We run supply services for a group of public hospitals and are preparing a tender for a self-driving delivery robot with shelves.
Porters now walk medicines, specimens and papers between pharmacy, laboratory and wards.

1. 200 robots a year for four years, at one fixed price of at most €15,000 each, tooling included.
2. Three open trays carry 100 kg: 40 kg on the lowest, 30 kg on each of the others. Each has a clear floor of 500 x 400 mm and holds a 5 litre spill on a level floor. The lower two have 300 mm of free height.
3. Tray rims lie between 250 and 1,200 mm above the floor.
4. At most 800 mm long, 1,400 mm high and 80 kg empty. It leaves 100 mm each side in a 700 mm doorway and turns round inside a 1,000 mm circle.
5. It drives at 1.2 m/s, climbs dry 1 in 12 ramps and crosses 10 mm sills on the move. Fully loaded, it brakes from full speed within 0.8 m.
6. It works ten hours, moving half the time, and recharges within five hours at our docks. These have two horizontal contacts, 94 and 128 mm above the floor, with an infrared beacon between them, and give 29.2 V, 7 A.
7. It finds its own way among people, beds and tables, over our indoor 5G network.
8. Staff confirm deliveries on a touch screen and by scanned code.
9. A stop button within standing reach gives a category 1 stop (IEC 60204-1). A touch anywhere round the foot of the robot stops the drives.
10. Without power it holds on a ramp, yet one person can roll it away on the level with 50 N.
11. It is wiped daily with alcohol disinfectant.
12. Our technicians change the battery in ten minutes with hand tools.

Bidders should be established equipment builders with machining, fabrication, plastics, finishing and electronics capacity, in house or through regular foundry, moulding, printing and cable suppliers.

---

## What the ramp and the doorway ask

I allow 77 kg for the robot, 76 for its pieces and about 1 for cables and paint, so it rolls at 177 kg loaded. I calculate at 5°, slightly steeper than 1 in 12.

- Slope pull: 177 × 9.81 × sin 5° = 151 N. Rolling drag at 2% adds 35 N, making 186 N.
- Torque per 165 mm wheel: 186 × 0.0825 / 2 = 7.7 N m. Speeding up at 0.5 m/s² adds 3.7 N m.
- Holding torque per wheel: 151 × 0.0825 / 2 = 6.2 N m.

The doorway leaves at most 500 mm of width. The base is 463 mm wide at its foot and 680 mm long.

## Where the wheels and the trays stand

| Choice | Taken | Rejected, and why |
|---|---|---|
| Drive position | Two driven wheels near the middle, four casters | Driven wheels on the rear caster line: the head's front edge is then 643 mm from the turning centre, a circle of over 1,280 mm |
| Wheel mounting | Sprung trailing arms | Rigid axle: at a ramp's foot, with the casters trailing, it hangs 0.083 × 201 × 311 / 512 = 10.1 mm clear and loses drive |
| Motor | Direct drive in the hub | Geared motor: 8 N m already covers the climb, and a gearbox drags when the robot is pushed |
| Tray support | Front column and two rear posts | Column alone: with the same spines the loaded top tray's rear edge sinks about 25 mm |
| Navigation sensor | Low slit all round the base | Sensor in a front recess: the shell hides the sides and rear |

The slit runs from 205 to 226 mm above the floor. Four 20 mm spacers cross it and carry everything above, blanking about 21° of the scan.

## Keeping the tyres on the floor

The body stands on its casters. Each spring gives 15.3 N/mm × 18 mm = 275 N, 85 mm behind the arm's pivot; the wheel is 130 mm behind it. The tyre carries 275 × 85 / 130 = 180 N, plus about 40 N of its own weight: 220 N at any payload. The wheel can drop about 12 mm and rise 15 mm.

The pivot is 98 mm high, so driving ahead adds 98 / 130 = 0.75 of the pull to the tyre load, and braking removes as much.

- Climbing needs friction of 186 / (440 + 140) = 0.32.
- Standing nose-down needs 151 / (440 − 114) = 0.46.
- Braking at friction 0.6 gives 0.6 × 440 / 1.45 = 182 N, or 1.03 m/s², and stops from 1.2 m/s in 0.70 m.
- Down a ramp only 182 − 151 = 31 N of that is left, and the same stop would take 4.1 m. Ramps must therefore be marked on the robot's map, and the drive must slow it to 0.3 m/s before it goes down one, which stops it in 0.26 m; this control has still to be written.

Stiffer springs would grip better but take weight off the casters, which keep the robot upright.

| Drive axis | Needed | Available |
|---|---|---|
| Climbing | 7.7 N m | 8 N m rated |
| Speeding up on the ramp | 11.4 N m | 20 N m peak |
| Holding without power | 6.2 N m | 10 N m spring-applied brake |

On the bump stop the spring gives 420 N and the tyre about 315 N. At the arm's face, 47 mm inboard, that is 14.8 N m, and a sideways skid at friction 0.6 adds 0.6 × 315 × 0.0825 = 15.6 N m. The axle's flats and lead bore leave about 350 mm³ there: 87 MPa, or 261 with a notch factor of 3 at the flats' ends, against a bending fatigue strength of about 500 MPa for quenched and tempered 42CrMo4. The hub bearings, 36 mm apart, then see up to 193 + 433 = 626 N, below their static ratings of over 2 kN. Casters carry (1,736 − 440) / 4 = 324 N on average, against a rating of 736 N. Where an uneven floor leaves two to carry it all, each takes 648 N, and off-centre loads and braking add to that: the worst case has still to be worked out, and may ask for stronger casters.

## Trays that carry and contain

Each frame has three 25 x 15 x 1.5 mm tubes between two 8 mm bars. If one tube took the whole 40 kg at mid-span: 392 × 584 / 4 / 515 mm³ = 111 MPa, against 235 MPa yield. Steel sleeves carry the M6 screws' clamping across the hollow uprights. The pans are closed and 42 mm high, and hold over 9 litres.

## Tooling inside a fixed price

Over 800 robots, every €80,000 of tooling adds €100 to each. Large injection moulds for shell, pans and fascia are therefore out. Only the two small head halves, full of bosses and locating tabs, are injection moulded.

| Pieces | Material | Process | What it asks of the shape |
|---|---|---|---|
| Floor, walls, bridges, top plate | S235, 3 mm | Laser, fold; all but the top plate welded | Constant thickness |
| Shelf, straps, gusset | DC01 | Laser, fold, zinc | Open bends |
| Deck | 6061-T6, 5 mm | Laser | Flat |
| Spines, posts | 6063-T6 | Extruded, sawn | Screw port in the section |
| Tray frames | DC01 and S235 | Cut, bent, welded | Straight joints |
| Shell, pans, fascia | ABS | Vacuum formed, trimmed | 1.2° draft |
| Skirts | ABS, 3 mm | Bent hot | Two plain corners |
| Head halves | PC-ABS | Injection moulded | 0.7° draft, two-part tool |
| Pod, stop housing | PA12 | Powder printed | No tool |
| Arms, hubs | 6061-T6 | Milled, turned | Seats cut together |

Bought: motors, brakes, bearings, casters, battery, driver, computers, sensors, display, safety relay and edges.

## Stopping and being pushed

The stop button faces up behind the screen, its top 1,258 mm above the floor. It triggers the driver's quick stop; two seconds later a contactor cuts drive power and the brakes close. Stopping takes 1.2 / 1.03 = 1.2 s, and down a ramp 0.3 × 177 / 31 = 1.7 s, so a delay of 1 s would cut the power too early.

Each skirt floats on rubber mounts with 3 mm of play in front of five safety edges. It crosses a 0.5 mm gap and presses an edge 1.5 mm, so 2 mm of movement stops the drives, and a little more at the lower rim, which bends first. A held button frees the brakes from a small standby battery. Rolling then takes about 2% × 1,736 = 35 N.

## One loom across the slit

Cables for the head, pod and lights cross in one rubber sleeve, hidden from the scanner behind a spacer. They pass a latching plug on the deck, run under the lowest tray and rise in the column. Motor leads leave through the hollow axles and loop to the chassis, so they give with the arms.

## Building it and opening it again

1. Weld and coat the chassis; fit arms, springs, wheels and casters.
2. Fit the electronics, top plate and shell.
3. Add the deck with its uprights, then the trays from the bottom up.
4. Fit head, fascia and screen; slide in the battery; fit the skirts.

For a battery change, switch off the main breaker, remove four screws from the rear skirt and four from the hatch, and draw the pack out. It unplugs itself.

## Check against the brief

| Need | Verdict |
|---|---|
| 1 Price | Not costed; formed covers, folded sheet and printed small housings serve it. Suppliers' quotes are needed before the tender |
| 2 Load | Tray tubes hold by calculation, casters only under an even load; the whole robot is to be load-tested |
| 2 Floor, free height, spill | Met: at least 580 x 440 mm between walls and posts; about 355 mm; over 9 litres |
| 3 Rims | Met: 296 to 1,056 mm |
| 4 Length, height | Met: 727 and 1,262 mm |
| 4 Mass | 77 kg estimated, without the safety-rated scanner, further edges, sprung contacts, wider base and any larger battery or stronger casters still to come, which must keep within the 80 − 77 = 3 kg left; to be weighed |
| 4 Doorway, turning | Met: 118 mm each side; 853 mm circle. Widened to 490 mm, it leaves 105 mm and needs 868 mm |
| 5 Speed, ramp | On dry floors 1.2 m/s uphill takes 7.7 × 14.5 = 112 of each motor's 150 W, but 7.7 of 8 N m is close on an estimated drag: the motors' heating on the longest ramp is to be worked out and tested |
| 5 Sills | To be tested; from standstill the casters manage only about 8 mm |
| 5 Braking | 0.70 m on the level at friction 0.6, which leaves 0.1 / 1.2 = 0.08 s for the circuit to react. Down a ramp full speed would need 4.1 m, so the drive must hold the robot to 0.3 m/s, and it stops in 0.26 m; to be tested |
| 6 Ten hours | 35 W electronics, about 5 W for a safety-rated scanner and half of 65 W driving make 72.5 W fully loaded. A 27 Ah battery would last 691 / 72.5 = 9.5 h; the 30 Ah fitted lasts 768 / 72.5 = 10.6 h; slim, to be tested. That is about 220 Wh per litre of its case, which its supplier has to confirm. Worn by 6%, it misses the ten hours, so a larger pack, under 7 × 5 = 35 Ah to recharge in time, or a lower draw must be found |
| 6 Recharge, dock | The electronics take about 1.2 of the 7 A, so 30 Ah would need 30 / 5.8 = 5.2 h. Screen and computers must therefore sleep at the dock, for 30 / 7 = 4.3 h at best, plus tapering: to be tested; contact heights met |
| 7 Navigation, 5G | Lidar, ultrasonics, depth camera and modem fitted; to be tested |
| 8 Screen, scanner | Fitted; confirmation to be tested |
| 9 Stop button | Within standing reach, 1,258 mm up. Circuit laid out for category 1: power goes after 2 s, and the longest stop takes 1.7 s if the robot keeps to 0.3 m/s down ramps; to be tested |
| 9 Touch round the foot | Missed in part: a strip about 100 mm wide on each side, under which a toe can reach the wheel, and the raised charging contacts press no edge. The skirts must run on to meet there over further edges, and the contacts must be sprung. Both have still to be worked out: hub and skirt leave 227 − 208 = 19 mm for an edge of 14.5 mm and its carrier. The rest is to be tested |
| 10 Hold, roll away | Holding met by calculation, on a dry ramp; the 35 N leaves out the motors' own drag, so rolling is to be tested |
| 11 Disinfectant | Not shown: alcohol crazes stressed acrylic and can crack ABS and PC-ABS. All three are to be tested as formed and fitted, and any that cracks needs a resistant plastic instead |
| 12 Battery | Eight screws, all turned from outside, as no hand gets under a skirt 25 mm above the floor. Time to be tested |

Other trade-offs:

- The skirts end a push but do not cushion a blow at speed. A safety-rated scanner must stop the drives before contact, at a price and current still to be worked out.
- A toe would fit under skirts that end at the chassis, 72 mm up, so they reach down to 25 mm; a sill and a ramp's foot take 10 + 0.083 × 104 = 19 mm.
- Sprung wheels and a narrow track let the empty robot lean under a light sideways push at the top tray. It tips at about 755 × 178 / 1,056 = 127 N, or less once leaning. Base, wheels and casters must widen until the foot measures 490 mm, which keeps 5 mm each side for tolerances, for 755 × 191 / 1,056 = 137 N; new places for arms, springs and cables have still to be worked out. A push test must show whether it also needs ballast, which costs running time and has less than 3 kg left below the limit, as the scanner, the further edges and the wider base must come out of these too.
- The posts stand in the lower pans' corners, so a 600 x 400 mm basket seats only in the top tray.

The model below still lacks the skirts that meet, the sprung contacts, the safety-rated scanner, the wider base and the larger pack or lower draw called for above, and the speed control for ramps is still unwritten. Most of them guard people, so no robot is released until all are made and tested.

design.py (build123d, millimetres) builds the pieces and their assembly, and ends with product, the parts list, where each made piece names the folder of its shop programs. Its other words: bodies: what moves as one, the first standing still; joins: how the copies of a body hold; joints: a tree, each at 0 in the pose drawn; stops: copies that meet at the end of a range; rolls: how it runs on the floor; springs: their two ends; cables: drawn only; order: each copy with the way it comes from, and how far; show: about six seconds of the product at work; along: threaded on before the wire is fixed; carries: the load of its use; yearly: how many are made in a year; spec: the ratings, loads, sizes and flows of such a product; drives: what moves each axis; tools: tool points with their payload. Part 1 of 5:

FILE: design.py
"""Three-tray hospital delivery robot: two hub drives, four casters, a front column with a touch screen. The front faces -y."""
import functools
import math

from build123d import *


SIDES = (1, -1)  # left (+x), right (-x)
UP, DOWN, AHEAD, BEHIND = (0, 0, 1), (0, 0, -1), (0, -1, 0), (0, 1, 0)
ON_END = (Align.CENTER, Align.CENTER, Align.MIN)
CLEAR = {3: 3.4, 4: 4.5, 5: 5.5, 6: 6.6, 8: 9}  # ISO 273 clearance holes
PILOT = {2.2: 1.7, 2.9: 2.3, 3.9: 3.1}  # for thread-forming screws
EAR_HOLE, SINK_D = 2.5, 6.8  # clears a 2.2 screw; takes the head of an ISO 10642 M3
LEAD_IN = 0.4  # chamfer on bores and rings

# Base covers
WIDTH, LENGTH, CORNER = 460, 680, 36
FRONT = -LENGTH / 2
SKIRT_LOW, SKIRT_TOP, SHELL_TOP, SLIT_TOP = 72, 136, 205, 226
SKIRT_FOOT = 25  # shell and chassis end at SKIRT_LOW; the skirts run on down to here, to keep toes out
COVER, SEAM, SHELL_EDGE = 3, 0.5, 6
DRAFT = 1.2  # the formed walls lean by this angle
TONGUE_Y, TONGUE_LEAN = (-54, 48), 24
SIDE_SCREW_Y, SHELL_SCREW_Z, SKIRT_SCREW_Z = 96, 157, 92
RECESS_W, RECESS_X, RECESS_TOP, RECESS_R = 30, WIDTH / 2 - 0.8, 166, 5  # a shallow upright strip for each pair of side screws
SONAR_X, SONAR_Z, SONAR_HOLE = 12.5, 159, 15
SONAR_Y, SONAR_D, SONAR_FLANGE = FRONT + 6, 14, (48, 26)  # the sensors stand on the chassis, so the shell lifts off past them
DOCK_Z, DOCK_D = 111, 15
CONTACT_L, CONTACT_W, CONTACT_PITCH = 64, 7, 34
CONTACT_T, CONTACT_SUNK, CONTACT_SCREW_X = 13.5, 5, 20
TERMINAL_HOLE = 5  # a brass sleeve under each terminal screw keeps the plastic out of the joint
SERVICE_Z, SERVICE_W, SERVICE_TOP, FLAP_W = 164, 380, 195, 240  # the shell is open at the rear; a flap of the skirt covers the battery's hatch
BLOCK_L, BLOCK_W = 20, 15  # the pans' bonded screw blocks, and the skirts' tapped ones

# Bumpers: each skirt floats on four rubber mounts, and presses a safety edge when it touches something
SKIRT_PLAY, SKIRT_BLOCK_X, SKIRT_BLOCK_THREAD, SKIRT_BLOCK_SCREW_Z = 3, WIDTH / 2 - CORNER - BLOCK_W / 2, 7, 11.5
MOUNT_D, MOUNT_H, MOUNT_PLATE, MOUNT_STUD, MOUNT_THREAD, MOUNT_BOSS = 10, 15, 1, 6, 5, 6
EDGE_L, EDGE_W, EDGE_H, EDGE_X, EDGE_Y, EDGE_Z = 100, 14, 14.5, 124, 245, 85.5
MID_EDGE_L, MID_EDGE_W, MID_EDGE_Z = 70, 10, 80.5  # a narrow edge backs the middle of each skirt, at the front under the charging contacts

# Chassis
PLATE = 3
FLOOR_TOP = SKIRT_LOW + PLATE
FLOOR_LUG_X = WIDTH / 2 - COVER - MOUNT_H
FLOOR_HALF_W, FLOOR_HALF_L, FLOOR_CORNER = FLOOR_LUG_X - 2 * PLATE, LENGTH / 2 - COVER - SKIRT_PLAY - 1, 15
MOUNT_LUG_Y, EDGE_LUG_Y, FLOOR_LUG_H = (86, 152), (190, 300), 28
WHEEL_WELL_X, WHEEL_WELL_Y, ARM_WELL_X, ARM_WELL_Y = 129, 90, 84, (-43, 33)  # y from the axle
BRIDGE_L, BRIDGE_W, BRIDGE_NOTCH, BRIDGE_SILL = 350, 132, 60, 11
WALL_X, WALL_HALF_L, WALL_FLANGE_X, DRIVER_HOLE, WALL_NOTCH_TOP = 100, 318, 160, 10, 148
TOP_PLATE_Z = SHELL_TOP - COVER - PLATE
TOP_SCREWS = [(s * 142, y) for s in SIDES for y in (-215, -185, 185, 215)]
SHELL_TOP_SCREWS = [(s * 80, e * 302) for s in SIDES for e in SIDES]
TAB_W, TAB_LOW = 30, 147
WALL_BOARD_Y, WALL_BOARD_Z, WALL_BOARD_HOLES = 255, 159, (92, 58)
RELAY_Y, RELEASE_Y = 244, -120  # contactor and safety relay stand outside the walls, the brake release inside
GROMMET_Y, GROMMET_Z, GROMMET_D = 186, WALL_BOARD_Z, 30
BUMP_STOP, BUMP_STOP_Z = (26, 26, 40, 4), 147.5  # an angle: two legs, width, thickness
SPACER_X, SPACER_Y, SPACER_D = 120, 200, 20
LOOM_X, LOOM_Y, LOOM_D, LOOM_BORE, LOOM_RISE = -192, -155, 34, 28, 19  # seen from the lidar, the sleeve hides behind the right front spacer
LOOM_SOCKET, LOOM_PLUG_L, LOOM_SOCKET_Y = (31, 18, 12), 12, -196

# Casters
CASTER_X, CASTER_Y, CASTER_D, CASTER_W, CASTER_TREAD = 142, 256, 75, 58, 22
CASTER_H, CASTER_TRAIL, CASTER_PLATE, CASTER_PLATE_T, CASTER_RACE, CASTER_HOLES = 96, 20, 60, 3, 12, 46
CASTER_WELL = 112
BRIDGE_TOP = CASTER_H + PLATE

# Drive wheels; a size that ends in _S lies along the axle, outward from the middle of the tyre
WHEEL_D, TYRE_W, TRACK, AXLE_Y = 165, 45, 356, -35
AXLE_Z = WHEEL_D / 2
RIM_D, LIP_D, HUB_BORE, HUB_PCD, HUB_BOSS_D, HUB_RELIEF_D = 134, 140, 116, 125, 44, 24
RIM_S, HUB_FACE_S, HUB_FLOOR_S, HUB_BOSS_S = (-18.5, 20.5), 22.5, 18, 30
COVER_S, COVER_SPIGOT_S, COVER_BOSS_S = -22.5, -13, (-31, -9)
STACK_S, STATOR_D, MAGNET_BORE, STATOR_HUB_S = (-7, 13), 104, 105, (-1, 13)
AXLE_D, AXLE_FLATS, AXLE_BORE, AXLE_COLLAR_D, STATOR_SEAT_D = 17, 14, 10, 22, 20
AXLE_S, AXLE_FLATS_S, AXLE_BORE_S, LEAD_HOLE_S, LEAD_HOLE_D = (-72, 26), -43, -1, -6.2, 9.5
INNER_BEARING, OUTER_BEARING, SEAL = (17, 35, 10), (12, 28, 8), (17, 30, 7)  # ISO 15 6003 and 6001, DIN 3760
KEY_W, KEY_L, KEY_DEPTH, KEY_S = 4, 10, 2.5, 6  # DIN 6885
SEAT_GRIP, JOURNAL_PLAY = 0.02, 0.02  # the turning outer rings are pressed in, the standing inner rings slide on
CIRCLIP_GROOVE, CIRCLIP_T, CIRCLIP_LUG, CIRCLIP_W = (16.2, 1.1), 1, 3.8, 2.3  # DIN 471 17
WAVE_WASHER, WAVE_HIGH = (12.2, 18, 0.2), 0.8  # 1.4 high when free; it takes up the tolerances between the bearings
BRAKE_D, BRAKE_S, BRAKE_DISC_S, BRAKE_PCD, BRAKE_HEX, BRAKE_HEX_S = 104, (AXLE_FLATS_S, -24), (-30, -26), 94, 38, -24.5
BRAKE_PLATE_T, BRAKE_SINK, BRAKE_LEAD_R = 4, 9.2, 42
# The encoder cable and the three phases: diameter, place in the axle beside the stator, and place in the lead seal
MOTOR_LEADS = ((4, (1.9, -2.2), (0, -2.4)), (2.3, (-1.4, -3.1), (-2.8, 0.6)), (2.3, (-3.3, -0.7), (0, 3)), (2.3, (-1.1, 0.8), (2.8, 0.6)))
LEAD_SEAL_SQUEEZE, SEAL_GRIP, BUSH_GRIP = 0.3, 0.2, 0.04
ORING_S, ORING_GROOVE_W, ORING_GROOVE_D = -15.75, 2.65, 113

# Suspension: the body stands on its four casters, and a spring presses each drive wheel down by a trailing arm; y runs from the axle
ARM_X, ARM_W, ARM_TOP, ARM_WAIST, ARM_DROOP, ARM_BUMP = 118.5, 25, 115, 89, 5.5, 6.6
PIVOT_Y, PIVOT_Z, PIVOT_D, PIVOT_PLAY, SHAFT_D, SHAFT_THREAD = -130, 98, 20, 0.04, 25, 18
BUSH = (23, 11.5, 30, 1.5)  # ISO 3547: outside, length, flange and its thickness
PIVOT_END_PLAY = 0.5  # the journal is longer than the arm with its bushes, so the screw clamps the washer on the shaft's end alone
CLAMP_HALF, CLAMP_Z, AXLE_SEAT_W, CAP_T, CAP_HOLES, CAP_THREAD = 26, 76, 17.1, 10, (13, 32), 13
TAIL_Y, TAIL_LOW, BUFFER_Y, BUFFER_D, BUFFER_H = 72, 104, 60, 20, 10
SPRING_Y, SPRING_WIRE, SPRING_D, SPRING_COILS, SPRING_FREE, SPRING_FITTED = -45, 3.2, 23, 9, 76, 58
SPRING_SEAT_T, SPIGOT_D, SPIGOT_L, STEM_HOLE, STEM_PLAY, STEM_L, TIP_HOLE, TIP_DEEP = 2, 16, 5, 10, 0.2, 4, 5.2, 7

# Electrics in the base
BATTERY, BATTERY_PLAY, BATTERY_Z = (165, 240, 90), 1, BRIDGE_TOP + PLATE
PAD_L, PAD_W, PAD_T, PAD_GAP, PAD_X = 60, 25, 6, 4, 62  # foam between hatch and battery, squeezed by a third
BATTERY_FRONT = WALL_HALF_L - PAD_GAP - BATTERY[1]
BATTERY_LIP, BATTERY_TRAY_SCREWS = (80, 70), [(s * 91, y) for y in (205, 260) for s in SIDES]
BATTERY_PLUG, BATTERY_PLUG_Z, PLUG_NOSE, PLUG_FLANGE, PLUG_SCREW_X = (42, 16, 14), BATTERY[2] / 2, 10, 2.5, 29
STRAP_Y, STRAP_W, STRAP_T, STRAP_SCREW_X = (110, 290), 25, 1.5, 92
HATCH_W, HATCH_H, HATCH_Z, HATCH_HOLES = 242, 92, 146, (228, 68)
DRIVER, DRIVER_Y, DRIVER_HOLES, DRIVER_FLANGE = (150, 80, 31), -110, (140, 50), 4
COMPUTER, COMPUTER_HOLES = (146, 96, 38), (164, 60)
LIDAR_Y, LIDAR_W, LIDAR_D, LIDAR_H, LIDAR_HOLES = -275, 60, 56, 78, 46
SHELF_Z, SHELF_W, SHELF_T, SHELF_SCREW_Z, SHELF_SCREW_PITCH, SHELF_LEG_W = 146, 70, 3, 116, 26, 42
POWER_BOARD, POWER_BOARD_Y, POWER_HOLES = (160, 80), 22, (150, 68)
CONTROL_BOARD, BOARD_T, STANDOFF_H = (102, 68), 1.6, 8
SPEAKER_AT = (165, 141)
PANEL_Y, PANEL_OUT, PANEL_TOP, PANEL_UNIT_X = WALL_HALF_L, 195, 192, (141, 173)
MAIN_BREAKER, MAIN_POLE_PITCH, MAIN_POLE_L = (19, 51, 42), 28, 8
DOCK_BLOCK, DOCK_BLOCK_Z, DOCK_SCREW, DOCK_SUNK = (112, 56, 11), 107, (46, 86), 5
DOCK_ARCH_W, DOCK_ARCH_H = 76, 8  # the contact block straddles the middle safety edge
POWER_PLUGS = {"battery": (34, 30), "button": (58, 30), "socket": (-56, 30), "dock": (-60, -30), "relay": (-40, -30), "head": (-18, -30), "computer": (19.5, -30), "control": (38, -30), "modem": (57, -30)}
CONTROL_PLUGS = {"supply": (26, -7), "bus": (39, -7), "left light": (26, 7), "right light": (39, 7), "right sonar": (-38, 15), "left sonar": (-38, 0), "dock": (-38, -15)}

# Deck, uprights and trays
DECK_T, BAND_T = 5, 1.5
DECK_Z = SLIT_TOP + BAND_T
DECK_TOP = DECK_Z + DECK_T
DECK_BAND_SCREWS, DECK_FLANGE = (-230, 0, 230), 22
COLUMN_W, COLUMN_DEEP, COLUMN_TOP, COLUMN_EDGE = 186, 30, 1086, 8
COLUMN_BACK = FRONT + COLUMN_DEEP
FLARE, FLARE_IN, FLARE_OUT = ((93, 323), (212, 291), (240, 246)), 40, 30
LIGHT_W, LIGHT_Y, LIGHT_TOP, LIGHT_DEEP, LIGHT_CUTTER = 10, -325, 1068, 5, 32
LIGHT_PLAY = 0.8  # the guide lies on its slot's front wall, and clear elastic glue fills the gap behind it
SPINE, SPINE_X, SPINE_SCREW_X, PROFILE_WALL, PORT_D, PORT_BOSS, PORT_THREAD = (40, 20), 58, 12.5, 2.5, 6.8, 16, 24
SPINE_Y = COLUMN_BACK - BAND_T - SPINE[1] / 2
SPINE_FRONT = SPINE_Y - SPINE[1] / 2
COLUMN_SCREW_Z, BOSS_X, BOSS_Z, BOSS_D = (460, 860), 24, (322, 570, 780, 960), 14
GUSSET_T, GUSSET_TOP, GUSSET_HALF, GUSSET_SCREW_Z, GUSSET_FOOT_X = 2, 308, 170, (274, 296), (104, 152)
TRAY_W, TRAY_REAR, TRAY_PITCH, TRAY_LOW, BAND_H = 456, 312, 380, 238, 22
TRAY_Z = [TRAY_LOW + k * TRAY_PITCH for k in range(3)]
TRAY_SHEET, RAIL_H, BAR_T, RUNNER_W, RUNNER_X = 1, 15, 8, 25, (-140, 0, 140)
TRAY_SCREW_Z = TRAY_SHEET + RAIL_H / 2
SLEEVE, SLEEVE_HOLE = (6.2, 8), 8.2  # steel sleeves carry the tray screws' load across the hollow uprights
PAN_H, PAN_WALL, PAN_INSET, PAN_FRONT_INSET, PAN_EDGE, PAN_REAR_R = 42, 5, 2, 5, 6.5, 8
PAN_Z = TRAY_SHEET + RAIL_H
PAN_SCREWS = [(s * 185, y) for s in SIDES for y in (-230, 230)]
# The lowest pan lifts out for service; its blocks stand beside the runners and behind the front bar
PAN_LOCATORS = [(s * (RUNNER_X[-1] + (RUNNER_W + BLOCK_L) / 2 + 1), y) for s in SIDES for y in (COLUMN_BACK + BAND_T + BAR_T + BLOCK_W / 2 + 0.5, PAN_SCREWS[1][1])]
POST, POST_R, POST_FRONT, POST_SCREW_X, POST_CAP_T, POST_GAP = (35, 30), 4, 292, 11.5, 1.5, 1.2
POST_X, POST_Y, POST_REAR = (TRAY_W - POST[0]) / 2, POST_FRONT + POST[1] / 2, POST_FRONT + POST[1]
POST_TOP = TRAY_Z[2] + PAN_Z - POST_CAP_T

# Head; its own x runs across, y up the screen and z out of the screen
HEAD, HEAD_R, HEAD_EDGE, HEAD_LEAN, HEAD_CENTRE = (274, 176, 42), 24, 4, 26, (0, -350, 1184)
SCREEN, MIC_PITCH, MIC_Y, LIGHT_SENSOR = (214, 124), 35, 75, (-119, 61)
MOULD_DRAFT = 0.7
HEAD_SPLIT, HEAD_BOSS, INSERT_SEAT, HEAD_SCREWS = 36, 16, 6.5, [(s * 123, y) for s in SIDES for y in (-66, 0, 66)]
DISPLAY, DISPLAY_EARS, MIC_SCREW_X = (235, 143, 6), (244, 70), 66
VESA, VESA_Y, BRACKET_DEEP, BRACKET_T, BRACKET_W, BRACKET_LOW, BRACKET_SCREW_Z = 75, 22.5, 34, 5, 166, 1040, (1063, 1077)  # VESA 75
TABLET, TABLET_Y, TABLET_HOLES, TABLET_STANDOFF = (124, 80), 25, (114, 70), 5
STOP_BUTTON_Y, STOP_BUTTON_Z, STOP_BUTTON_HOLE = -251.5, 1219, 22.5  # IEC 60947-5-1; it looks up, level with the head's top
STOP_CASE_W, STOP_CASE_REAR, STOP_CASE_LOW, STOP_CASE_SCREWS, STOP_CABLE_AT = 78, -227, 1162, (63, 28, 0, 34), (14, 24)
RELEASE_BUTTON, BUTTON_HOLE = (STOP_CASE_W / 2, -272, 1179), 16.2  # in the side of the stop button's housing, under the hand that pushes the robot
VENT_X, VENT_Y = (88, 94, 100, 106), 46
HEAD_AT = Location(HEAD_CENTRE, (90 - HEAD_LEAN, 0, 0))

# Pod; its origin is on the fascia, in the middle of its lower edge
POD_Z, POD_ROOT, POD_FACE, POD_OUT, POD_LEAN, POD_WALL = 1008, (112, 76), (92, 48), 44, 10, 2.5
POD_WINDOW, POD_WINDOW_Y, POD_SLOT, POD_SLOT_OUT, POD_GLASS_T = (34, 19), 7, (62, 8), 31, 1.5
POD_SCREWS, POD_CABLE_HOLE, SCANNER_EARS, CAMERA_EARS = [(s * 46, z) for s in SIDES for z in (13, 67)], 36, 54, 76
CAMERA_TILT, CAMERA_BACK = 20, 5.4  # it looks from 12 to 62 degrees below level, and sees a table's edge 1.3 m ahead
POD_CHIN = POD_ROOT[1] - POD_FACE[1] * math.cos(math.radians(POD_LEAN))
POD_FACE_AT = Location((0, -POD_OUT, POD_CHIN), (90 - POD_LEAN, 0, 0)) * Pos(0, POD_FACE[1] / 2)
POD_UNDER_AT = Rot(180 - math.degrees(math.atan2(POD_CHIN, POD_OUT)), 0, 0) * Pos(0, POD_SLOT_OUT)


# ---------------------------------------------------------------- features that many pieces share

def aim(point, way):
    """A place at point whose z looks along way."""
    return Location(Plane(origin=point, z_dir=way))


def grid(across, along, x=0, y=0):
    return [(x + s * across / 2, y + e * along / 2) for s in SIDES for e in SIDES]


def holes(points, d, depth, way=DOWN):
    """Holes that start at the points and run along way."""
    with Locations(*[aim(p, way) for p in points]):
        Cylinder(d / 2, depth, align=ON_END, mode=Mode.SUBTRACT)


def blind(points, d, depth, way=DOWN):
    """Tapped blind holes: the thread to depth, and the tap drill three pitches further."""
    pitch = {3: 0.5, 4: 0.7, 5: 0.8, 6: 1, 8: 1.25}[d]
    holes(points, d, depth, way)
    holes(points, round(d - pitch, 1), depth + 3 * pitch, way)


def countersunk(spots):
    """Holes through a cover for flush M3 screws; each spot is a point on the outside and the way out."""
    for point, out in spots:
        holes([point], CLEAR[3], COVER + 1, -Vector(out))
        with Locations(aim(point, -Vector(out))):
            Cone(SINK_D / 2, 0, SINK_D / 2, align=ON_END, mode=Mode.SUBTRACT)


def through(points, d, top):
    """Upright holes from z = top down to z = 0."""
    holes([(x, y, top) for x, y in points], d, top)


def pegs(points, d, length, way=UP):
    with Locations(*[aim(p, way) for p in points]):
        Cylinder(d / 2, length, align=ON_END)


def block(xs, ys, zs, mode=Mode.ADD):
    with Locations((sum(xs) / 2, sum(ys) / 2, sum(zs) / 2)):
        Box(abs(xs[1] - xs[0]), abs(ys[1] - ys[0]), abs(zs[1] - zs[0]), mode=mode)


def outline(corners):
    """A face through (x, y) or (x, y, corner radius)."""
    points = [c[:2] for c in corners]
    turn = sum(a[0] * b[1] - a[1] * b[0] for a, b in zip(points, points[1:] + points[:1]))
    with BuildSketch() as face:
        Polygon(*(points if turn > 0 else points[::-1]), align=None)
        for x, y, *r in corners:
            if r and r[0]:
                fillet(face.vertices().sort_by_distance((x, y, 0))[0], r[0])
    return face.sketch


def both_sides(half):
    """The corners of an outline that is symmetric about x = 0."""
    return [*half, *[(-x, *rest) for x, *rest in half[::-1]]]


def rounded(w, h, r, x=0, y=0):
    with BuildSketch() as face:
        with Locations((x, y)):
            RectangleRounded(w, h, r)
    return face.sketch


def slot(length, width, x=0, y=0):
    with BuildSketch() as face:
        with Locations((x, y)):
            SlotOverall(length, width)
    return face.sketch


def strip(points, t, r):
    """The section of a folded sheet: t thick, to the left of the line through the points, with inside radius r."""
    ways = [(Vector(*b) - Vector(*a)).normalized() for a, b in zip(points, points[1:])]
    near, far = [], []
    for k, p in enumerate(points):
        a, b = ways[max(k - 1, 0)], ways[min(k, len(ways) - 1)]
        left = Vector(-a.Y - b.Y, a.X + b.X) * (t / (1 + a.dot(b)))
        turn = a.cross(b).Z
        radii = (0, 0) if abs(turn) < 1e-6 else (r + t, r) if turn > 0 else (r, r + t)
        near.append((*p, radii[0]))
        far.append((p[0] + left.X, p[1] + left.Y, radii[1]))
    return outline(near + far[::-1])


def along_y(section, y0, y1, mode=Mode.ADD):
    """Extrudes a section drawn in x and z."""
    extrude(Plane.XZ.offset(-y0) * section, amount=y1 - y0, dir=(0, 1, 0), mode=mode)


def along_x(section, x0, x1, mode=Mode.ADD):
    """Extrudes a section drawn in y and z."""
    extrude(Plane.YZ.offset(x0) * section, amount=x1 - x0, dir=(1, 0, 0), mode=mode)


def along_z(section, z0, z1, mode=Mode.ADD):
    extrude(Plane.XY.offset(z0) * section, amount=z1 - z0, dir=(0, 0, 1), mode=mode)


def turned(profile):
    """Revolves a profile of (radius, z) about z."""
    revolve(Plane.XZ * outline(profile), Axis.Z)


def ring(bore, outside, z0, z1):
    turned([(bore / 2, z0), (outside / 2, z0), (outside / 2, z1), (bore / 2, z1)])


def eased_ring(bore, outside, z0, z1, c=LEAD_IN):
    a, b = bore / 2, outside / 2
    turned([(a + c, z0), (b - c, z0), (b, z0 + c), (b, z1 - c), (b - c, z1), (a + c, z1), (a, z1 - c), (a, z0 + c)])


def cross_bore(y, z, d, width):
    """A reamed bore along x, with a lead-in on both faces."""
    holes([(-width / 2, y, z)], d, width, (1, 0, 0))
    with Locations(*[aim((s * width / 2, y, z), (-s, 0, 0)) for s in SIDES]):
        Cone(d / 2 + LEAD_IN, d / 2, LEAD_IN, align=ON_END, mode=Mode.SUBTRACT)


def lean(height, angle=DRAFT):
    return height * math.tan(math.radians(angle))


def polar(d, count):
    return [(d / 2 * math.cos(2 * math.pi * k / count), d / 2 * math.sin(2 * math.pi * k / count)) for k in range(count)]


# ---------------------------------------------------------------- base covers; their origin is on the floor

@functools.cache
def shell_body(inset, low=SKIRT_LOW):
    grow = lean(SKIRT_TOP - low) - inset
    with BuildPart() as body:
        extrude(Plane.XY.offset(low) * rounded(WIDTH + 2 * grow, LENGTH + 2 * grow, CORNER + grow), amount=SHELL_TOP - inset - low, taper=DRAFT)
        fillet(body.edges().group_by(Axis.Z)[-1], SHELL_EDGE - inset)
    return body.part


def tongue_y(edge, z):
    return TONGUE_Y[edge] + TONGUE_LEAN * (z - SKIRT_LOW) / (SKIRT_TOP - SKIRT_LOW)


def skirt_opening(edge):
    """What the front (0) or rear (1) skirt takes from the shell, seen from the side."""
    far, low = (LENGTH if edge else -LENGTH), SKIRT_LOW - 10
    return outline([(tongue_y(edge, low), low), (tongue_y(edge, SKIRT_TOP), SKIRT_TOP, 5), (far, SKIRT_TOP), (far, low)])


def on_shell(x, y, z):
    """The point on the shell's outside at height z, and the way out there; x or y is 1 or -1 for that wall."""
    side, rise, back = abs(x) == 1, math.tan(math.radians(DRAFT)), lean(z - SKIRT_TOP)
    return ((x * (WIDTH / 2 - back), y, z), (x, 0, rise)) if side else ((x, y * (LENGTH / 2 - back), z), (0, y, rise))


SHELL_SIDE_SCREWS = [((s * RECESS_X, e * SIDE_SCREW_Y, SHELL_SCREW_Z), on_shell(s, 0, SHELL_SCREW_Z)[1]) for s in SIDES for e in SIDES]
SKIRT_SCREWS = [[((s * RECESS_X, e * SIDE_SCREW_Y, SKIRT_SCREW_Z), (s, 0, 0)) for s in SIDES] for e in (-1, 1)]
SONARS = [on_shell(s * SONAR_X, -1, SONAR_Z) for s in SIDES]
SPACERS = grid(2 * SPACER_X, 2 * SPACER_Y)
SKIRT_BLOCKS = [(s * SKIRT_BLOCK_X, e * (LENGTH / 2 - COVER - BLOCK_L / 2)) for e in (-1, 1) for s in SIDES]
SKIRT_END_SCREWS = [((x, math.copysign(LENGTH / 2, y), FLOOR_TOP + MOUNT_H + SKIRT_BLOCK_SCREW_Z), (0, math.copysign(1, y), 0)) for x, y in SKIRT_BLOCKS]
SHELL_OPENINGS = (([(0, LIDAR_Y)], LIDAR_D + 6), (SPACERS, SPACER_D + 3), ([(LOOM_X, LOOM_Y)], LOOM_D), (TOP_SCREWS, 12))
CONTACT_Z = [DOCK_Z + s * CONTACT_PITCH / 2 for s in SIDES]


def recess_outline(y):
    low = SKIRT_FOOT - 2 * RECESS_R
    return rounded(RECESS_W, RECESS_TOP - low, RECESS_R, y, (RECESS_TOP + low) / 2)


def recesses():
    for s, y in grid(2, 2 * SIDE_SCREW_Y):
        along_x(recess_outline(y), *sorted((s * RECESS_X, s * WIDTH)), Mode.SUBTRACT)


def service_opening():
    low = SKIRT_TOP - 10
    return rounded(SERVICE_W, SERVICE_TOP - low, 5, 0, (SERVICE_TOP + low) / 2)


def make_base_shell():
    with BuildPart() as shell:
        add(shell_body(0))
        add(shell_body(COVER, SKIRT_LOW - 1), mode=Mode.SUBTRACT)
        for edge in (0, 1):
            along_x(skirt_opening(edge), -WIDTH, WIDTH, Mode.SUBTRACT)
        along_y(service_opening(), PANEL_Y, LENGTH, Mode.SUBTRACT)
        recesses()
        countersunk(SHELL_SIDE_SCREWS)
        for point, out in SONARS:
            holes([Vector(point) + Vector(out)], SONAR_HOLE, COVER + 2, -Vector(out))
        for spots, d in (*SHELL_OPENINGS, (SHELL_TOP_SCREWS, CLEAR[3])):
            holes([(x, y, SHELL_TOP) for x, y in spots], d, COVER + 1)
    return shell.part


def skirt(edge):
    way = 1 if edge else -1
    corners = [(way * WIDTH / 2, 0), (way * WIDTH / 2, way * LENGTH / 2), (-way * WIDTH / 2, way * LENGTH / 2), (-way * WIDTH / 2, 0)]
    top = SKIRT_TOP - SEAM
    with BuildPart() as band:
        along_z(strip(corners, COVER, CORNER - COVER), SKIRT_FOOT, top)
        along_x(outline([(tongue_y(edge, SKIRT_FOOT) + way * SKIRT_PLAY, SKIRT_FOOT), (tongue_y(edge, top) + way * SKIRT_PLAY, top, 5), (way * LENGTH, top), (way * LENGTH, SKIRT_FOOT)]), -WIDTH, WIDTH, Mode.INTERSECT)
        recesses()
        countersunk(SKIRT_SCREWS[edge] + SKIRT_END_SCREWS[2 * edge:2 * edge + 2])
    return band.part


def make_front_skirt():
    with BuildPart() as band:
        add(skirt(0))
        holes([(0, FRONT, DOCK_Z)], DOCK_D + 1, COVER, BEHIND)
        for z in CONTACT_Z:
            along_y(slot(CONTACT_L + 2 * SKIRT_PLAY, CONTACT_W + 1, 0, z), FRONT, FRONT + COVER, Mode.SUBTRACT)
    return band.part


def make_rear_skirt():
    with BuildPart() as band:
        add(skirt(1))
        along_y(outline(both_sides([(FLAP_W / 2, SKIRT_LOW), (FLAP_W / 2, SERVICE_TOP - 1, 5)])), -FRONT - COVER, -FRONT)
    return band.part


def make_screw_block():
    with BuildPart() as lump:
        Box(BLOCK_L, BLOCK_W, BLOCK_W, align=ON_END)
        through([(0, 0)], PILOT[3.9], BLOCK_W)
    return lump.part


def make_skirt_block():
    """Stays on the chassis, on a rubber mount screwed in from below; the skirt is screwed to its end from outside."""
    with BuildPart() as lump:
        Box(BLOCK_W, BLOCK_L, BLOCK_W, align=ON_END)
        blind([(0, 0, 0)], 3, SKIRT_BLOCK_THREAD, UP)
        blind([(0, BLOCK_L / 2, SKIRT_BLOCK_SCREW_Z)], 3, 6, AHEAD)
    return lump.part


# ---------------------------------------------------------------- trays; their origin is under the band

@functools.cache
def pan_body(inset, rise=0, round_posts=False):
    """The pan's outside (0) or its hollow, standing on z = 0."""
    less = inset - lean(rise)
    x, rear, r = TRAY_W / 2 - PAN_INSET - less, TRAY_REAR - less, PAN_REAR_R - less
    gap = POST_GAP + less
    post_x, post_y = TRAY_W / 2 - POST[0] - gap, POST_FRONT - gap
    corner = [(x, post_y, r), (post_x, post_y, POST_R + gap), (post_x, rear, r)] if round_posts else [(x, rear, r)]
    half = [(x, COLUMN_BACK + PAN_FRONT_INSET + less, CORNER - PAN_INSET - less), *corner]
    with BuildPart() as body:
        extrude(Plane(origin=(0, 0, PAN_H + rise), x_dir=(-1, 0, 0), z_dir=DOWN) * outline(both_sides(half)), amount=PAN_H + rise - inset, taper=DRAFT)
        fillet(body.edges().group_by(Axis.Z)[0], PAN_EDGE - inset)
    return body.part


def make_top_pan():
    with BuildPart() as pan:
        add(pan_body(0))
        add(pan_body(PAN_WALL, 1), mode=Mode.SUBTRACT)
    return pan.part


def make_tray_pan():
    """Its wall runs round the posts, so it holds a spill of 9 litres; the corners there are rounded"""
    with BuildPart() as pan:
        add(pan_body(0, 0, True))
        add(pan_body(PAN_WALL, 1, True), mode=Mode.SUBTRACT)
    return pan.part


FRONT_BAR_X = [s * (SPINE_X + e * SPINE_SCREW_X) for s in SIDES for e in SIDES]
REAR_BAR_X = [s * (POST_X + e * POST_SCREW_X) for s in SIDES for e in SIDES]
RUNNER_Y = (COLUMN_BACK + BAND_T + BAR_T, POST_FRONT - BAR_T)


def make_tray_band():
    with BuildPart() as band:
        along_z(strip([(-TRAY_W / 2, POST_FRONT), (-TRAY_W / 2, COLUMN_BACK), (TRAY_W / 2, COLUMN_BACK), (TRAY_W / 2, POST_FRONT)], BAND_T, CORNER - BAND_T), 0, BAND_H)
        holes([(x, COLUMN_BACK, TRAY_SCREW_Z) for x in FRONT_BAR_X], CLEAR[6], BAND_T, BEHIND)
    return band.part


def make_tray_sheet():
    """Closes the underside, and folds up between the posts."""
    x, between = TRAY_W / 2 - BAND_T, POST_X - POST[0] / 2 - 1
    with BuildPart() as sheet:
        along_z(outline(both_sides([(x, COLUMN_BACK + BAND_T, CORNER - BAND_T), (x, POST_FRONT)])), 0, TRAY_SHEET)
        along_x(strip([(POST_FRONT, 0), (TRAY_REAR, 0), (TRAY_REAR, PAN_Z)], TRAY_SHEET, TRAY_SHEET), -between, between)
        through(PAN_SCREWS, CLEAR[4], TRAY_SHEET)
    return sheet.part


def tray_bar(length, places):
    with BuildPart() as bar:
        Box(length, BAR_T, RAIL_H)
        holes([(x, -BAR_T / 2, 0) for x in places], 6, BAR_T, BEHIND)
    return bar.part


def make_front_bar():
    return tray_bar(TRAY_W - 2 * CORNER, FRONT_BAR_X)


def make_rear_bar():
    return tray_bar(TRAY_W - 2 * BAND_T, REAR_BAR_X)


def make_runner():
    with BuildPart() as tube:
        along_y(rounded(RUNNER_W, RAIL_H, 2), *RUNNER_Y)
        along_y(rounded(RUNNER_W - 2 * BAND_T, RAIL_H - 2 * BAND_T, 2 - BAND_T), *RUNNER_Y, Mode.SUBTRACT)
    return tube.part


# ---------------------------------------------------------------- deck and uprights

def profile_cells(w, h):
    """The two hollows of an upright's extrusion, beside its screw port."""
    with BuildSketch() as cells:
        Rectangle(w - 2 * PROFILE_WALL, h - 2 * PROFILE_WALL)
        Rectangle(PROFILE_WALL, h, mode=Mode.SUBTRACT)
        Circle(PORT_BOSS / 2, mode=Mode.SUBTRACT)
        fillet(cells.vertices(), 1)
    return cells.sketch


def sleeve_spots(h, screw_x):
    return [(s * screw_x, -h / 2, z + TRAY_SCREW_Z - DECK_TOP) for z in TRAY_Z for s in SIDES]


def upright(w, h, r, length, screw_x):
    with BuildPart() as bar:
        along_z(rounded(w, h, r), 0, length)
        along_z(profile_cells(w, h), 0, length, Mode.SUBTRACT)
        through([(0, 0)], PORT_D, length)
        holes([(0, 0, 0)], 8, PORT_THREAD, UP)
        holes(sleeve_spots(h, screw_x), SLEEVE_HOLE, h, BEHIND)
    return bar.part


def make_post():
    return upright(*POST, POST_R, POST_TOP - DECK_TOP, POST_SCREW_X)


def make_spine():
    with BuildPart() as spine:
        add(upright(*SPINE, 2, COLUMN_TOP - DECK_TOP, SPINE_SCREW_X))
        for heights, d in ((GUSSET_SCREW_Z, 5), (BRACKET_SCREW_Z, CLEAR[5])):
            holes([(0, -SPINE[1] / 2, z - DECK_TOP) for z in heights], d, SPINE[1], BEHIND)
        holes([(0, SPINE[1] / 2, z - DECK_TOP) for z in COLUMN_SCREW_Z], 4, SPINE[1], AHEAD)
    return spine.part


def make_post_cap():
    with BuildPart() as cap:
        along_z(rounded(*POST, POST_R), 0, POST_CAP_T)
    return cap.part


DECK_BAND_Y = (COLUMN_BACK, POST_REAR)
DECK_BAND_HOLES = [(s * (WIDTH / 2 - 14), sum(DECK_BAND_Y) / 2 + y) for s in SIDES for y in DECK_BAND_SCREWS]
REAR_BAND_HOLES = [(s * 130, POST_REAR + BAND_T - 14) for s in SIDES]
UPRIGHT_FEET = [(s * x, y) for x, y in ((SPINE_X, SPINE_Y), (POST_X, POST_Y)) for s in SIDES]
GUSSET_FEET = [(s * x, SPINE_Y + 1) for s in SIDES for x in GUSSET_FOOT_X]


def make_deck():
    x = WIDTH / 2 - 2 * BAND_T - SEAM
    with BuildPart() as deck:
        along_z(outline(both_sides([(x, FRONT + COVER + 1.5, CORNER - 3), (x, POST_REAR - 2, 3)])), 0, DECK_T)
        through(SPACERS + UPRIGHT_FEET, CLEAR[8], DECK_T)
        through(DECK_BAND_HOLES + REAR_BAND_HOLES, 4, DECK_T)
        through(GUSSET_FEET, 5, DECK_T)
        through([(LOOM_X, LOOM_Y)], LOOM_D + 2, DECK_T)  # its edge drips outside the loom's sleeve
    return deck.part


def deck_trim(length, screws):
    """An angle that hides the deck's edge; its outer face is x = 0."""
    with BuildPart() as trim:
        along_y(strip([(-DECK_FLANGE, 0), (0, 0), (0, TRAY_LOW + BAND_H - SLIT_TOP)], BAND_T, BAND_T), -length / 2, length / 2)
        through([(-14, y) for y in screws], CLEAR[4], BAND_T)
    return trim.part


def make_deck_band():
    length = DECK_BAND_Y[1] - DECK_BAND_Y[0]
    with BuildPart() as band:
        add(deck_trim(length, DECK_BAND_SCREWS))
        for e in SIDES:  # room for the post's screw
            along_z(rounded(30, 56, 2, -23.5, e * length / 2), 0, BAND_T, Mode.SUBTRACT)
    return band.part


def make_rear_band():
    return deck_trim(2 * (POST_X - POST_SCREW_X - 6), [x for x, y in REAR_BAND_HOLES])


def make_column_gusset():
    """Ties both spines to the deck inside the column's foot; z = 0 is the deck."""
    top, bend, inner = GUSSET_TOP - DECK_TOP, 2 * GUSSET_T, SPINE_X + SPINE[0] / 2 + 8
    with BuildPart() as gusset:
        along_y(outline(both_sides([(GUSSET_HALF, bend), (GUSSET_HALF, 26, 5), (inner, top, 5)])), -GUSSET_T, 0)
        for x0, x1 in ((inner, GUSSET_HALF), (-GUSSET_HALF, -inner)):
            along_x(strip([(-GUSSET_T, 12), (-GUSSET_T, 0), (19, 0)], GUSSET_T, GUSSET_T), x0, x1)
        holes([(s * SPINE_X, 0, z - DECK_TOP) for s in SIDES for z in GUSSET_SCREW_Z], CLEAR[5], GUSSET_T, AHEAD)
        holes([(x, 0, TRAY_LOW + TRAY_SCREW_Z - DECK_TOP) for x in FRONT_BAR_X], 13, GUSSET_T, AHEAD)
        through([(x, y - SPINE_FRONT) for x, y in GUSSET_FEET], CLEAR[5], GUSSET_T)
    return gusset.part


# ---------------------------------------------------------------- column; its origin is on the floor

def column_outline(inset, low, top):
    """The column with its flared foot, seen from the front."""
    neck, knee, toe = FLARE
    line = [Vector(toe[0], low), Vector(*toe), Vector(*knee), Vector(*neck), Vector(neck[0], top)]
    ways = [(b - a).normalized() for a, b in zip(line, line[1:])]
    half = []
    for k, (p, r) in enumerate(zip(line, (0, 0, FLARE_OUT - inset, FLARE_IN + inset, 0))):
        a, b = ways[max(k - 1, 0)], ways[min(k, 3)]
        q = p + Vector(-a.Y - b.Y, a.X + b.X) * (inset / (1 + a.dot(b)))
        half.append((q.X, q.Y, r))
    return outline(both_sides(half))


@functools.cache
def fascia_body(inset, past=20):
    """The fascia's outside (0) or its hollow, running past the top and bottom edges."""
    with BuildPart() as body:
        extrude(Plane.XZ.offset(-COLUMN_BACK - 3) * column_outline(inset - lean(3), SLIT_TOP - past, COLUMN_TOP + past), amount=COLUMN_DEEP + 8, taper=DRAFT)
        along_z(rounded(WIDTH - 2 * inset, LENGTH - 2 * inset, CORNER - inset), 0, 2 * COLUMN_TOP, Mode.INTERSECT)
        front = body.faces().filter_by(lambda f: f.normal_at().Y < -0.3)
        rim = [e for f in front for e in f.edges() if FLARE[2][1] < e.center().Z < COLUMN_TOP and e.center().Y < COLUMN_BACK + 2.9 and sum(any(e.is_same(k) for k in g.edges()) for g in front) == 1]
        fillet(rim, COLUMN_EDGE - inset)
    return body.part


def light_path(offset):
    """The left edge of the column, offset outward, from the top of the light down into the flare: start, and three points of the arc."""
    neck, knee = FLARE[:2]
    turn = math.atan2(knee[0] - neck[0], neck[1] - knee[1])
    cx, cz, r = neck[0] + FLARE_IN, neck[1] + FLARE_IN * math.tan(turn / 2), FLARE_IN - offset
    return [(cx - r, LIGHT_TOP), *[(cx - r * math.cos(a), cz - r * math.sin(a)) for a in (0, 0.45 * turn, 0.9 * turn)]]


def light_sweep(radius):
    """What the slot cutter sweeps."""
    top, *arc = light_path(LIGHT_CUTTER / 2 - LIGHT_DEEP - 1)
    with BuildSketch() as sweep_:
        with Locations((top[0], (top[1] + arc[0][1]) / 2)):
            SlotCenterToCenter(top[1] - arc[0][1], 2 * radius, rotation=90)
        SlotArc(Edge.make_three_point_arc(*arc), 2 * radius)
    return sweep_.sketch


def make_fascia():
    with BuildPart() as fascia:
        add(fascia_body(0))
        add(fascia_body(COVER), mode=Mode.SUBTRACT)
        block((-WIDTH, WIDTH), (FRONT - 1, COLUMN_BACK - SEAM), (SLIT_TOP, COLUMN_TOP), Mode.INTERSECT)
        sweep_ = light_sweep(LIGHT_CUTTER / 2)
        for cut in (sweep_, sweep_.mirror(Plane.YZ)):
            along_y(cut, LIGHT_Y - LIGHT_W / 2, LIGHT_Y + LIGHT_W / 2 + LIGHT_PLAY, Mode.SUBTRACT)
        holes([(x, FRONT, POD_Z + z) for x, z in POD_SCREWS], CLEAR[3], COVER, BEHIND)
        holes([(0, FRONT, POD_Z + POD_ROOT[1] / 2)], POD_CABLE_HOLE, COVER, BEHIND)
    return fascia.part


def make_light_guide():
    """Lies flat: its x and y are the column's x and z."""
    with BuildPart() as guide:
        extrude(light_sweep(LIGHT_CUTTER / 2 - 0.1), amount=LIGHT_W / 2, both=True, dir=UP)
        along_z(column_outline(0.2, SLIT_TOP, COLUMN_TOP), -LIGHT_W, LIGHT_W, Mode.INTERSECT)
        along_z(column_outline(LIGHT_DEEP, SLIT_TOP, COLUMN_TOP + 9), -LIGHT_W, LIGHT_W, Mode.SUBTRACT)
    return guide.part


def make_fascia_boss():
    length = COLUMN_DEEP - COVER - BAND_T
    with BuildPart() as boss:
        ring(PILOT[3.9], BOSS_D, 0, length)
    return boss.part


BRACKET_SCREWS = [(s * SPINE_X, z) for s in SIDES for z in BRACKET_SCREW_Z]


def make_column_cover():
    x, fold_z = COLUMN_W / 2 - COVER - 0.8, 362
    with BuildPart() as cover:
        along_y(column_outline(COVER + 0.8, TRAY_LOW, COLUMN_TOP), COLUMN_BACK - BAND_T, COLUMN_BACK)
        for s in SIDES:
            block((s * (WIDTH / 2 - 12), s * WIDTH), (FRONT, 0), (0, COLUMN_TOP), Mode.SUBTRACT)
            block((s * (x - 2 * BAND_T - 1), s * WIDTH), (FRONT, 0), (fold_z - 2, COLUMN_TOP), Mode.SUBTRACT)
        along_z(strip([(x, COLUMN_BACK - 9), (x, COLUMN_BACK), (-x, COLUMN_BACK), (-x, COLUMN_BACK - 9)], BAND_T, BAND_T), fold_z, COLUMN_TOP)
        holes([(x, COLUMN_BACK, z + TRAY_SCREW_Z) for x in FRONT_BAR_X for z in TRAY_Z], CLEAR[6], BAND_T, AHEAD)
        holes([(s * x, COLUMN_BACK, z) for x, zs in ((SPINE_X, COLUMN_SCREW_Z), (BOSS_X, BOSS_Z)) for s in SIDES for z in zs], CLEAR[4], BAND_T, AHEAD)
        holes([(x, COLUMN_BACK, z) for x, z in BRACKET_SCREWS], 10.5, BAND_T, AHEAD)  # these heads bear on the spines
    return cover.part


# ---------------------------------------------------------------- head

def from_split(section, up, down):
    """Draws a section away from the head's parting plane both ways, with the mould's draft."""
    extrude(Plane.XY.offset(-HEAD_SPLIT) * section, amount=up, taper=MOULD_DRAFT)
    extrude(Plane(origin=(0, 0, -HEAD_SPLIT), x_dir=(-1, 0, 0), z_dir=DOWN) * section, amount=down, taper=MOULD_DRAFT)


@functools.cache
def head_body(inset):
    with BuildPart() as body:
        from_split(rounded(HEAD[0] - 2 * inset, HEAD[1] - 2 * inset, HEAD_R - inset), HEAD_SPLIT - inset, HEAD[2] - HEAD_SPLIT - inset)
        fillet(body.edges().group_by(Axis.Z)[0] + body.edges().group_by(Axis.Z)[-1], HEAD_EDGE - inset)
    return body.part


def bosses(points, d, length, way):
    """Drafted bosses: d across at the points, and wider toward their roots."""
    with BuildPart() as some:
        with Locations(*[aim(p, way) for p in points]):
            Cone(d / 2, d / 2 + lean(length, MOULD_DRAFT), length, align=ON_END)
    return some.part


def insert_seats(points, d, depth, way):
    """Seats for heat-set inserts, cored on with draft."""
    holes(points, d, INSERT_SEAT, way)
    with Locations(*[aim(Vector(p) + INSERT_SEAT * Vector(way), way) for p in points]):
        Cone(d / 2, d / 2 - 0.3, depth - INSERT_SEAT, align=ON_END, mode=Mode.SUBTRACT)


MIC_SCREWS = [(s * MIC_SCREW_X, MIC_Y + 2) for s in SIDES]
DISPLAY_SCREWS, VESA_HOLES, TABLET_SCREWS = grid(*DISPLAY_EARS), grid(VESA, VESA, 0, VESA_Y), grid(*TABLET_HOLES, 0, TABLET_Y)
EAR_SEAT = COVER + DISPLAY[2]

def make_head_bezel():
    reach, rib_low = HEAD[0] / 2 - COVER + 0.5, 3 - HEAD_BOSS
    root = lean(-COVER - rib_low, MOULD_DRAFT)
    with BuildPart() as bezel:
        add(head_body(0))
        add(head_body(COVER), mode=Mode.SUBTRACT)
        block((-HEAD[0], HEAD[0]), (-HEAD[1], HEAD[1]), (-HEAD_SPLIT, -2 * HEAD[2]), Mode.SUBTRACT)
        loft([rounded(SCREEN[0] + 3, SCREEN[1] + 3, 2.5), Plane.XY.offset(-COVER) * rounded(*SCREEN, 1)], ruled=True, mode=Mode.SUBTRACT)
        holes([*[((k - 1.5) * MIC_PITCH, MIC_Y, 0) for k in range(4)], (*LIGHT_SENSOR, 0)], 3, COVER)
        add(bosses([(x, y, -HEAD_BOSS) for x, y in HEAD_SCREWS], 8, HEAD_BOSS - COVER, UP))
        for x, y in HEAD_SCREWS:  # ribs from the bosses to the wall
            along_x(outline([(y - 0.7, rib_low), (y + 0.7, rib_low), (y + 0.7 + root, -COVER), (y - 0.7 - root, -COVER)]), *sorted((x, math.copysign(reach, x))))
        insert_seats([(x, y, -HEAD_BOSS) for x, y in HEAD_SCREWS], 4, HEAD_BOSS - COVER, UP)
        add(bosses([(x, y, -EAR_SEAT) for x, y in DISPLAY_SCREWS + MIC_SCREWS], 5, DISPLAY[2], UP))
        holes([(x, y, -EAR_SEAT) for x, y in DISPLAY_SCREWS + MIC_SCREWS], PILOT[2.2], DISPLAY[2] + 0.5, UP)
    return bezel.part


NECK_LOW, TO_HEAD = COLUMN_TOP + SEAM, HEAD_AT.inverse()
STOP_AT = Location(Plane(origin=(0, STOP_BUTTON_Y, STOP_BUTTON_Z), x_dir=BEHIND, z_dir=UP))
STOP_SCREWS = grid(*STOP_CASE_SCREWS)


@functools.cache
def neck_body(inset):
    """A wedge on the head's back that stands on the column and carries its rear face up: the outside (0) or the hollow."""
    low, width = 1.2 - HEAD[1] / 2 + inset, COLUMN_W + 0.5 - 2 * inset
    with BuildPart() as room:
        block((-HEAD[0], HEAD[0]), (2 * FRONT, COLUMN_BACK - inset), (NECK_LOW + inset, 2 * COLUMN_TOP))
    with BuildPart() as neck:
        extrude(Plane(origin=(0, 0, -HEAD_SPLIT - 1), x_dir=(-1, 0, 0), z_dir=DOWN) * rounded(width, 110, 5 - inset, 0, low + 55), amount=50, taper=MOULD_DRAFT)
        add(TO_HEAD * room.part, mode=Mode.INTERSECT)
        rear = neck.faces().sort_by(Axis(TO_HEAD * aim((0, 0, 0), BEHIND)))[-1]
        fillet(rear.edges().filter_by(lambda e: abs(e.center().X) > width / 4), 4 - inset)
    return neck.part


def neck_window():
    """The way up from the column, for the bracket and the cables."""
    with BuildPart() as way:
        block((7 - COLUMN_W / 2, COLUMN_W / 2 - 7), (FRONT + COVER, COLUMN_BACK - COVER), (NECK_LOW, NECK_LOW + COVER))
    return TO_HEAD * way.part


def make_head_back():
    wide, inside = (-HEAD[0], HEAD[0]), HEAD[1] / 2 - COVER
    with BuildPart() as back:
        add(head_body(0))
        add(neck_body(0))
        add(head_body(COVER), mode=Mode.SUBTRACT)
        block(wide, wide, (-HEAD_SPLIT, 2 * HEAD[2]), Mode.SUBTRACT)
        add([neck_body(COVER), neck_window()], mode=Mode.SUBTRACT)
        for x, e in grid(2 * 104, 2):  # tabs that locate the bezel
            tab = [(inside + 1, COVER - HEAD[2] - 0.5), (inside + 1, -HEAD_SPLIT), (inside - 0.2, -HEAD_SPLIT), (inside - 0.8, 2.5 - HEAD_SPLIT), (inside - 3, 2.5 - HEAD_SPLIT), (inside - 4, COVER - HEAD[2] - 0.5)]
            along_x(outline([(e * y, z) for y, z in tab]), x - 1, x + 1)
        add(bosses([(x, y, -HEAD_BOSS) for x, y in HEAD_SCREWS], 10, HEAD[2] - HEAD_BOSS - COVER, DOWN))
        holes([(x, y, -HEAD_BOSS) for x, y in HEAD_SCREWS], CLEAR[3], COVER)
        add(bosses([(x, y, -HEAD_BOSS - COVER) for x, y in HEAD_SCREWS], 6.2, HEAD[2] - HEAD_BOSS - COVER, DOWN), mode=Mode.SUBTRACT)
        add(bosses([(x, y, -BRACKET_DEEP) for x, y in VESA_HOLES if y > 0], 10, HEAD[2] - COVER - BRACKET_DEEP, DOWN))
        add(bosses([(x, y, -BRACKET_DEEP) for x, y in VESA_HOLES if y < 0], 10, 19, DOWN) & (head_body(COVER) + neck_body(COVER - 1)))  # these stand on the neck's rear wall
        holes([(x, y, -BRACKET_DEEP) for x, y in VESA_HOLES if y > 0], 5, INSERT_SEAT)
        insert_seats([(x, y, -BRACKET_DEEP) for x, y in VESA_HOLES if y < 0], 5, 13, DOWN)
        for x in (s * x for s in SIDES for x in VENT_X):  # vents beside the screen computer
            along_z(rounded(2.5, 26, 1.2, x, VENT_Y), -HEAD[2], COVER - HEAD[2], Mode.SUBTRACT)
        for spots, d in ((STOP_SCREWS, CLEAR[4]), ([(s * STOP_CABLE_AT[0], STOP_CABLE_AT[1]) for s in SIDES], 14)):
            holes([(x, y, -HEAD[2]) for x, y in spots], d, COVER, UP)
    return back.part


def stop_case(inset):
    """The outside (0) or the hollow of the stop button's housing, cut off at the head's back and at its neck."""
    rear = STOP_CASE_REAR - inset
    with BuildPart() as behind:
        block((-HEAD[0], HEAD[0]), (-HEAD[1], HEAD[1]), (-HEAD[2], -HEAD[0]))
    with BuildPart() as case:
        along_z(rounded(STOP_CASE_W - 2 * inset, 200, 12 - inset, 0, rear - 100), STOP_CASE_LOW + inset, STOP_BUTTON_Z - inset)
        fillet(case.edges().group_by(Axis.Z)[0] + case.edges().group_by(Axis.Z)[-1], 4 - inset)
        block((-HEAD[0], HEAD[0]), (COLUMN_BACK, 0), (0, 2 * STOP_BUTTON_Z), Mode.INTERSECT)
        add(HEAD_AT * behind.part, mode=Mode.INTERSECT)
    return case.part


def make_stop_housing():
    """Holds the button where a hand reaches it from all sides; a load that slides forward meets the housing. Its origin is on the floor"""
    feet, way = [(HEAD_AT * Pos(x, y, -HEAD[2])).position for x, y in STOP_SCREWS], -Plane(HEAD_AT).z_dir
    with BuildPart() as housing:
        add(stop_case(0))
        add(stop_case(COVER), mode=Mode.SUBTRACT)
        pegs(feet, 11, 14, way)
        holes(feet, PILOT[3.9], 12, way)
        holes([STOP_AT.position], STOP_BUTTON_HOLE, COVER)
        holes([RELEASE_BUTTON], BUTTON_HOLE, COVER, (-1, 0, 0))
    return housing.part
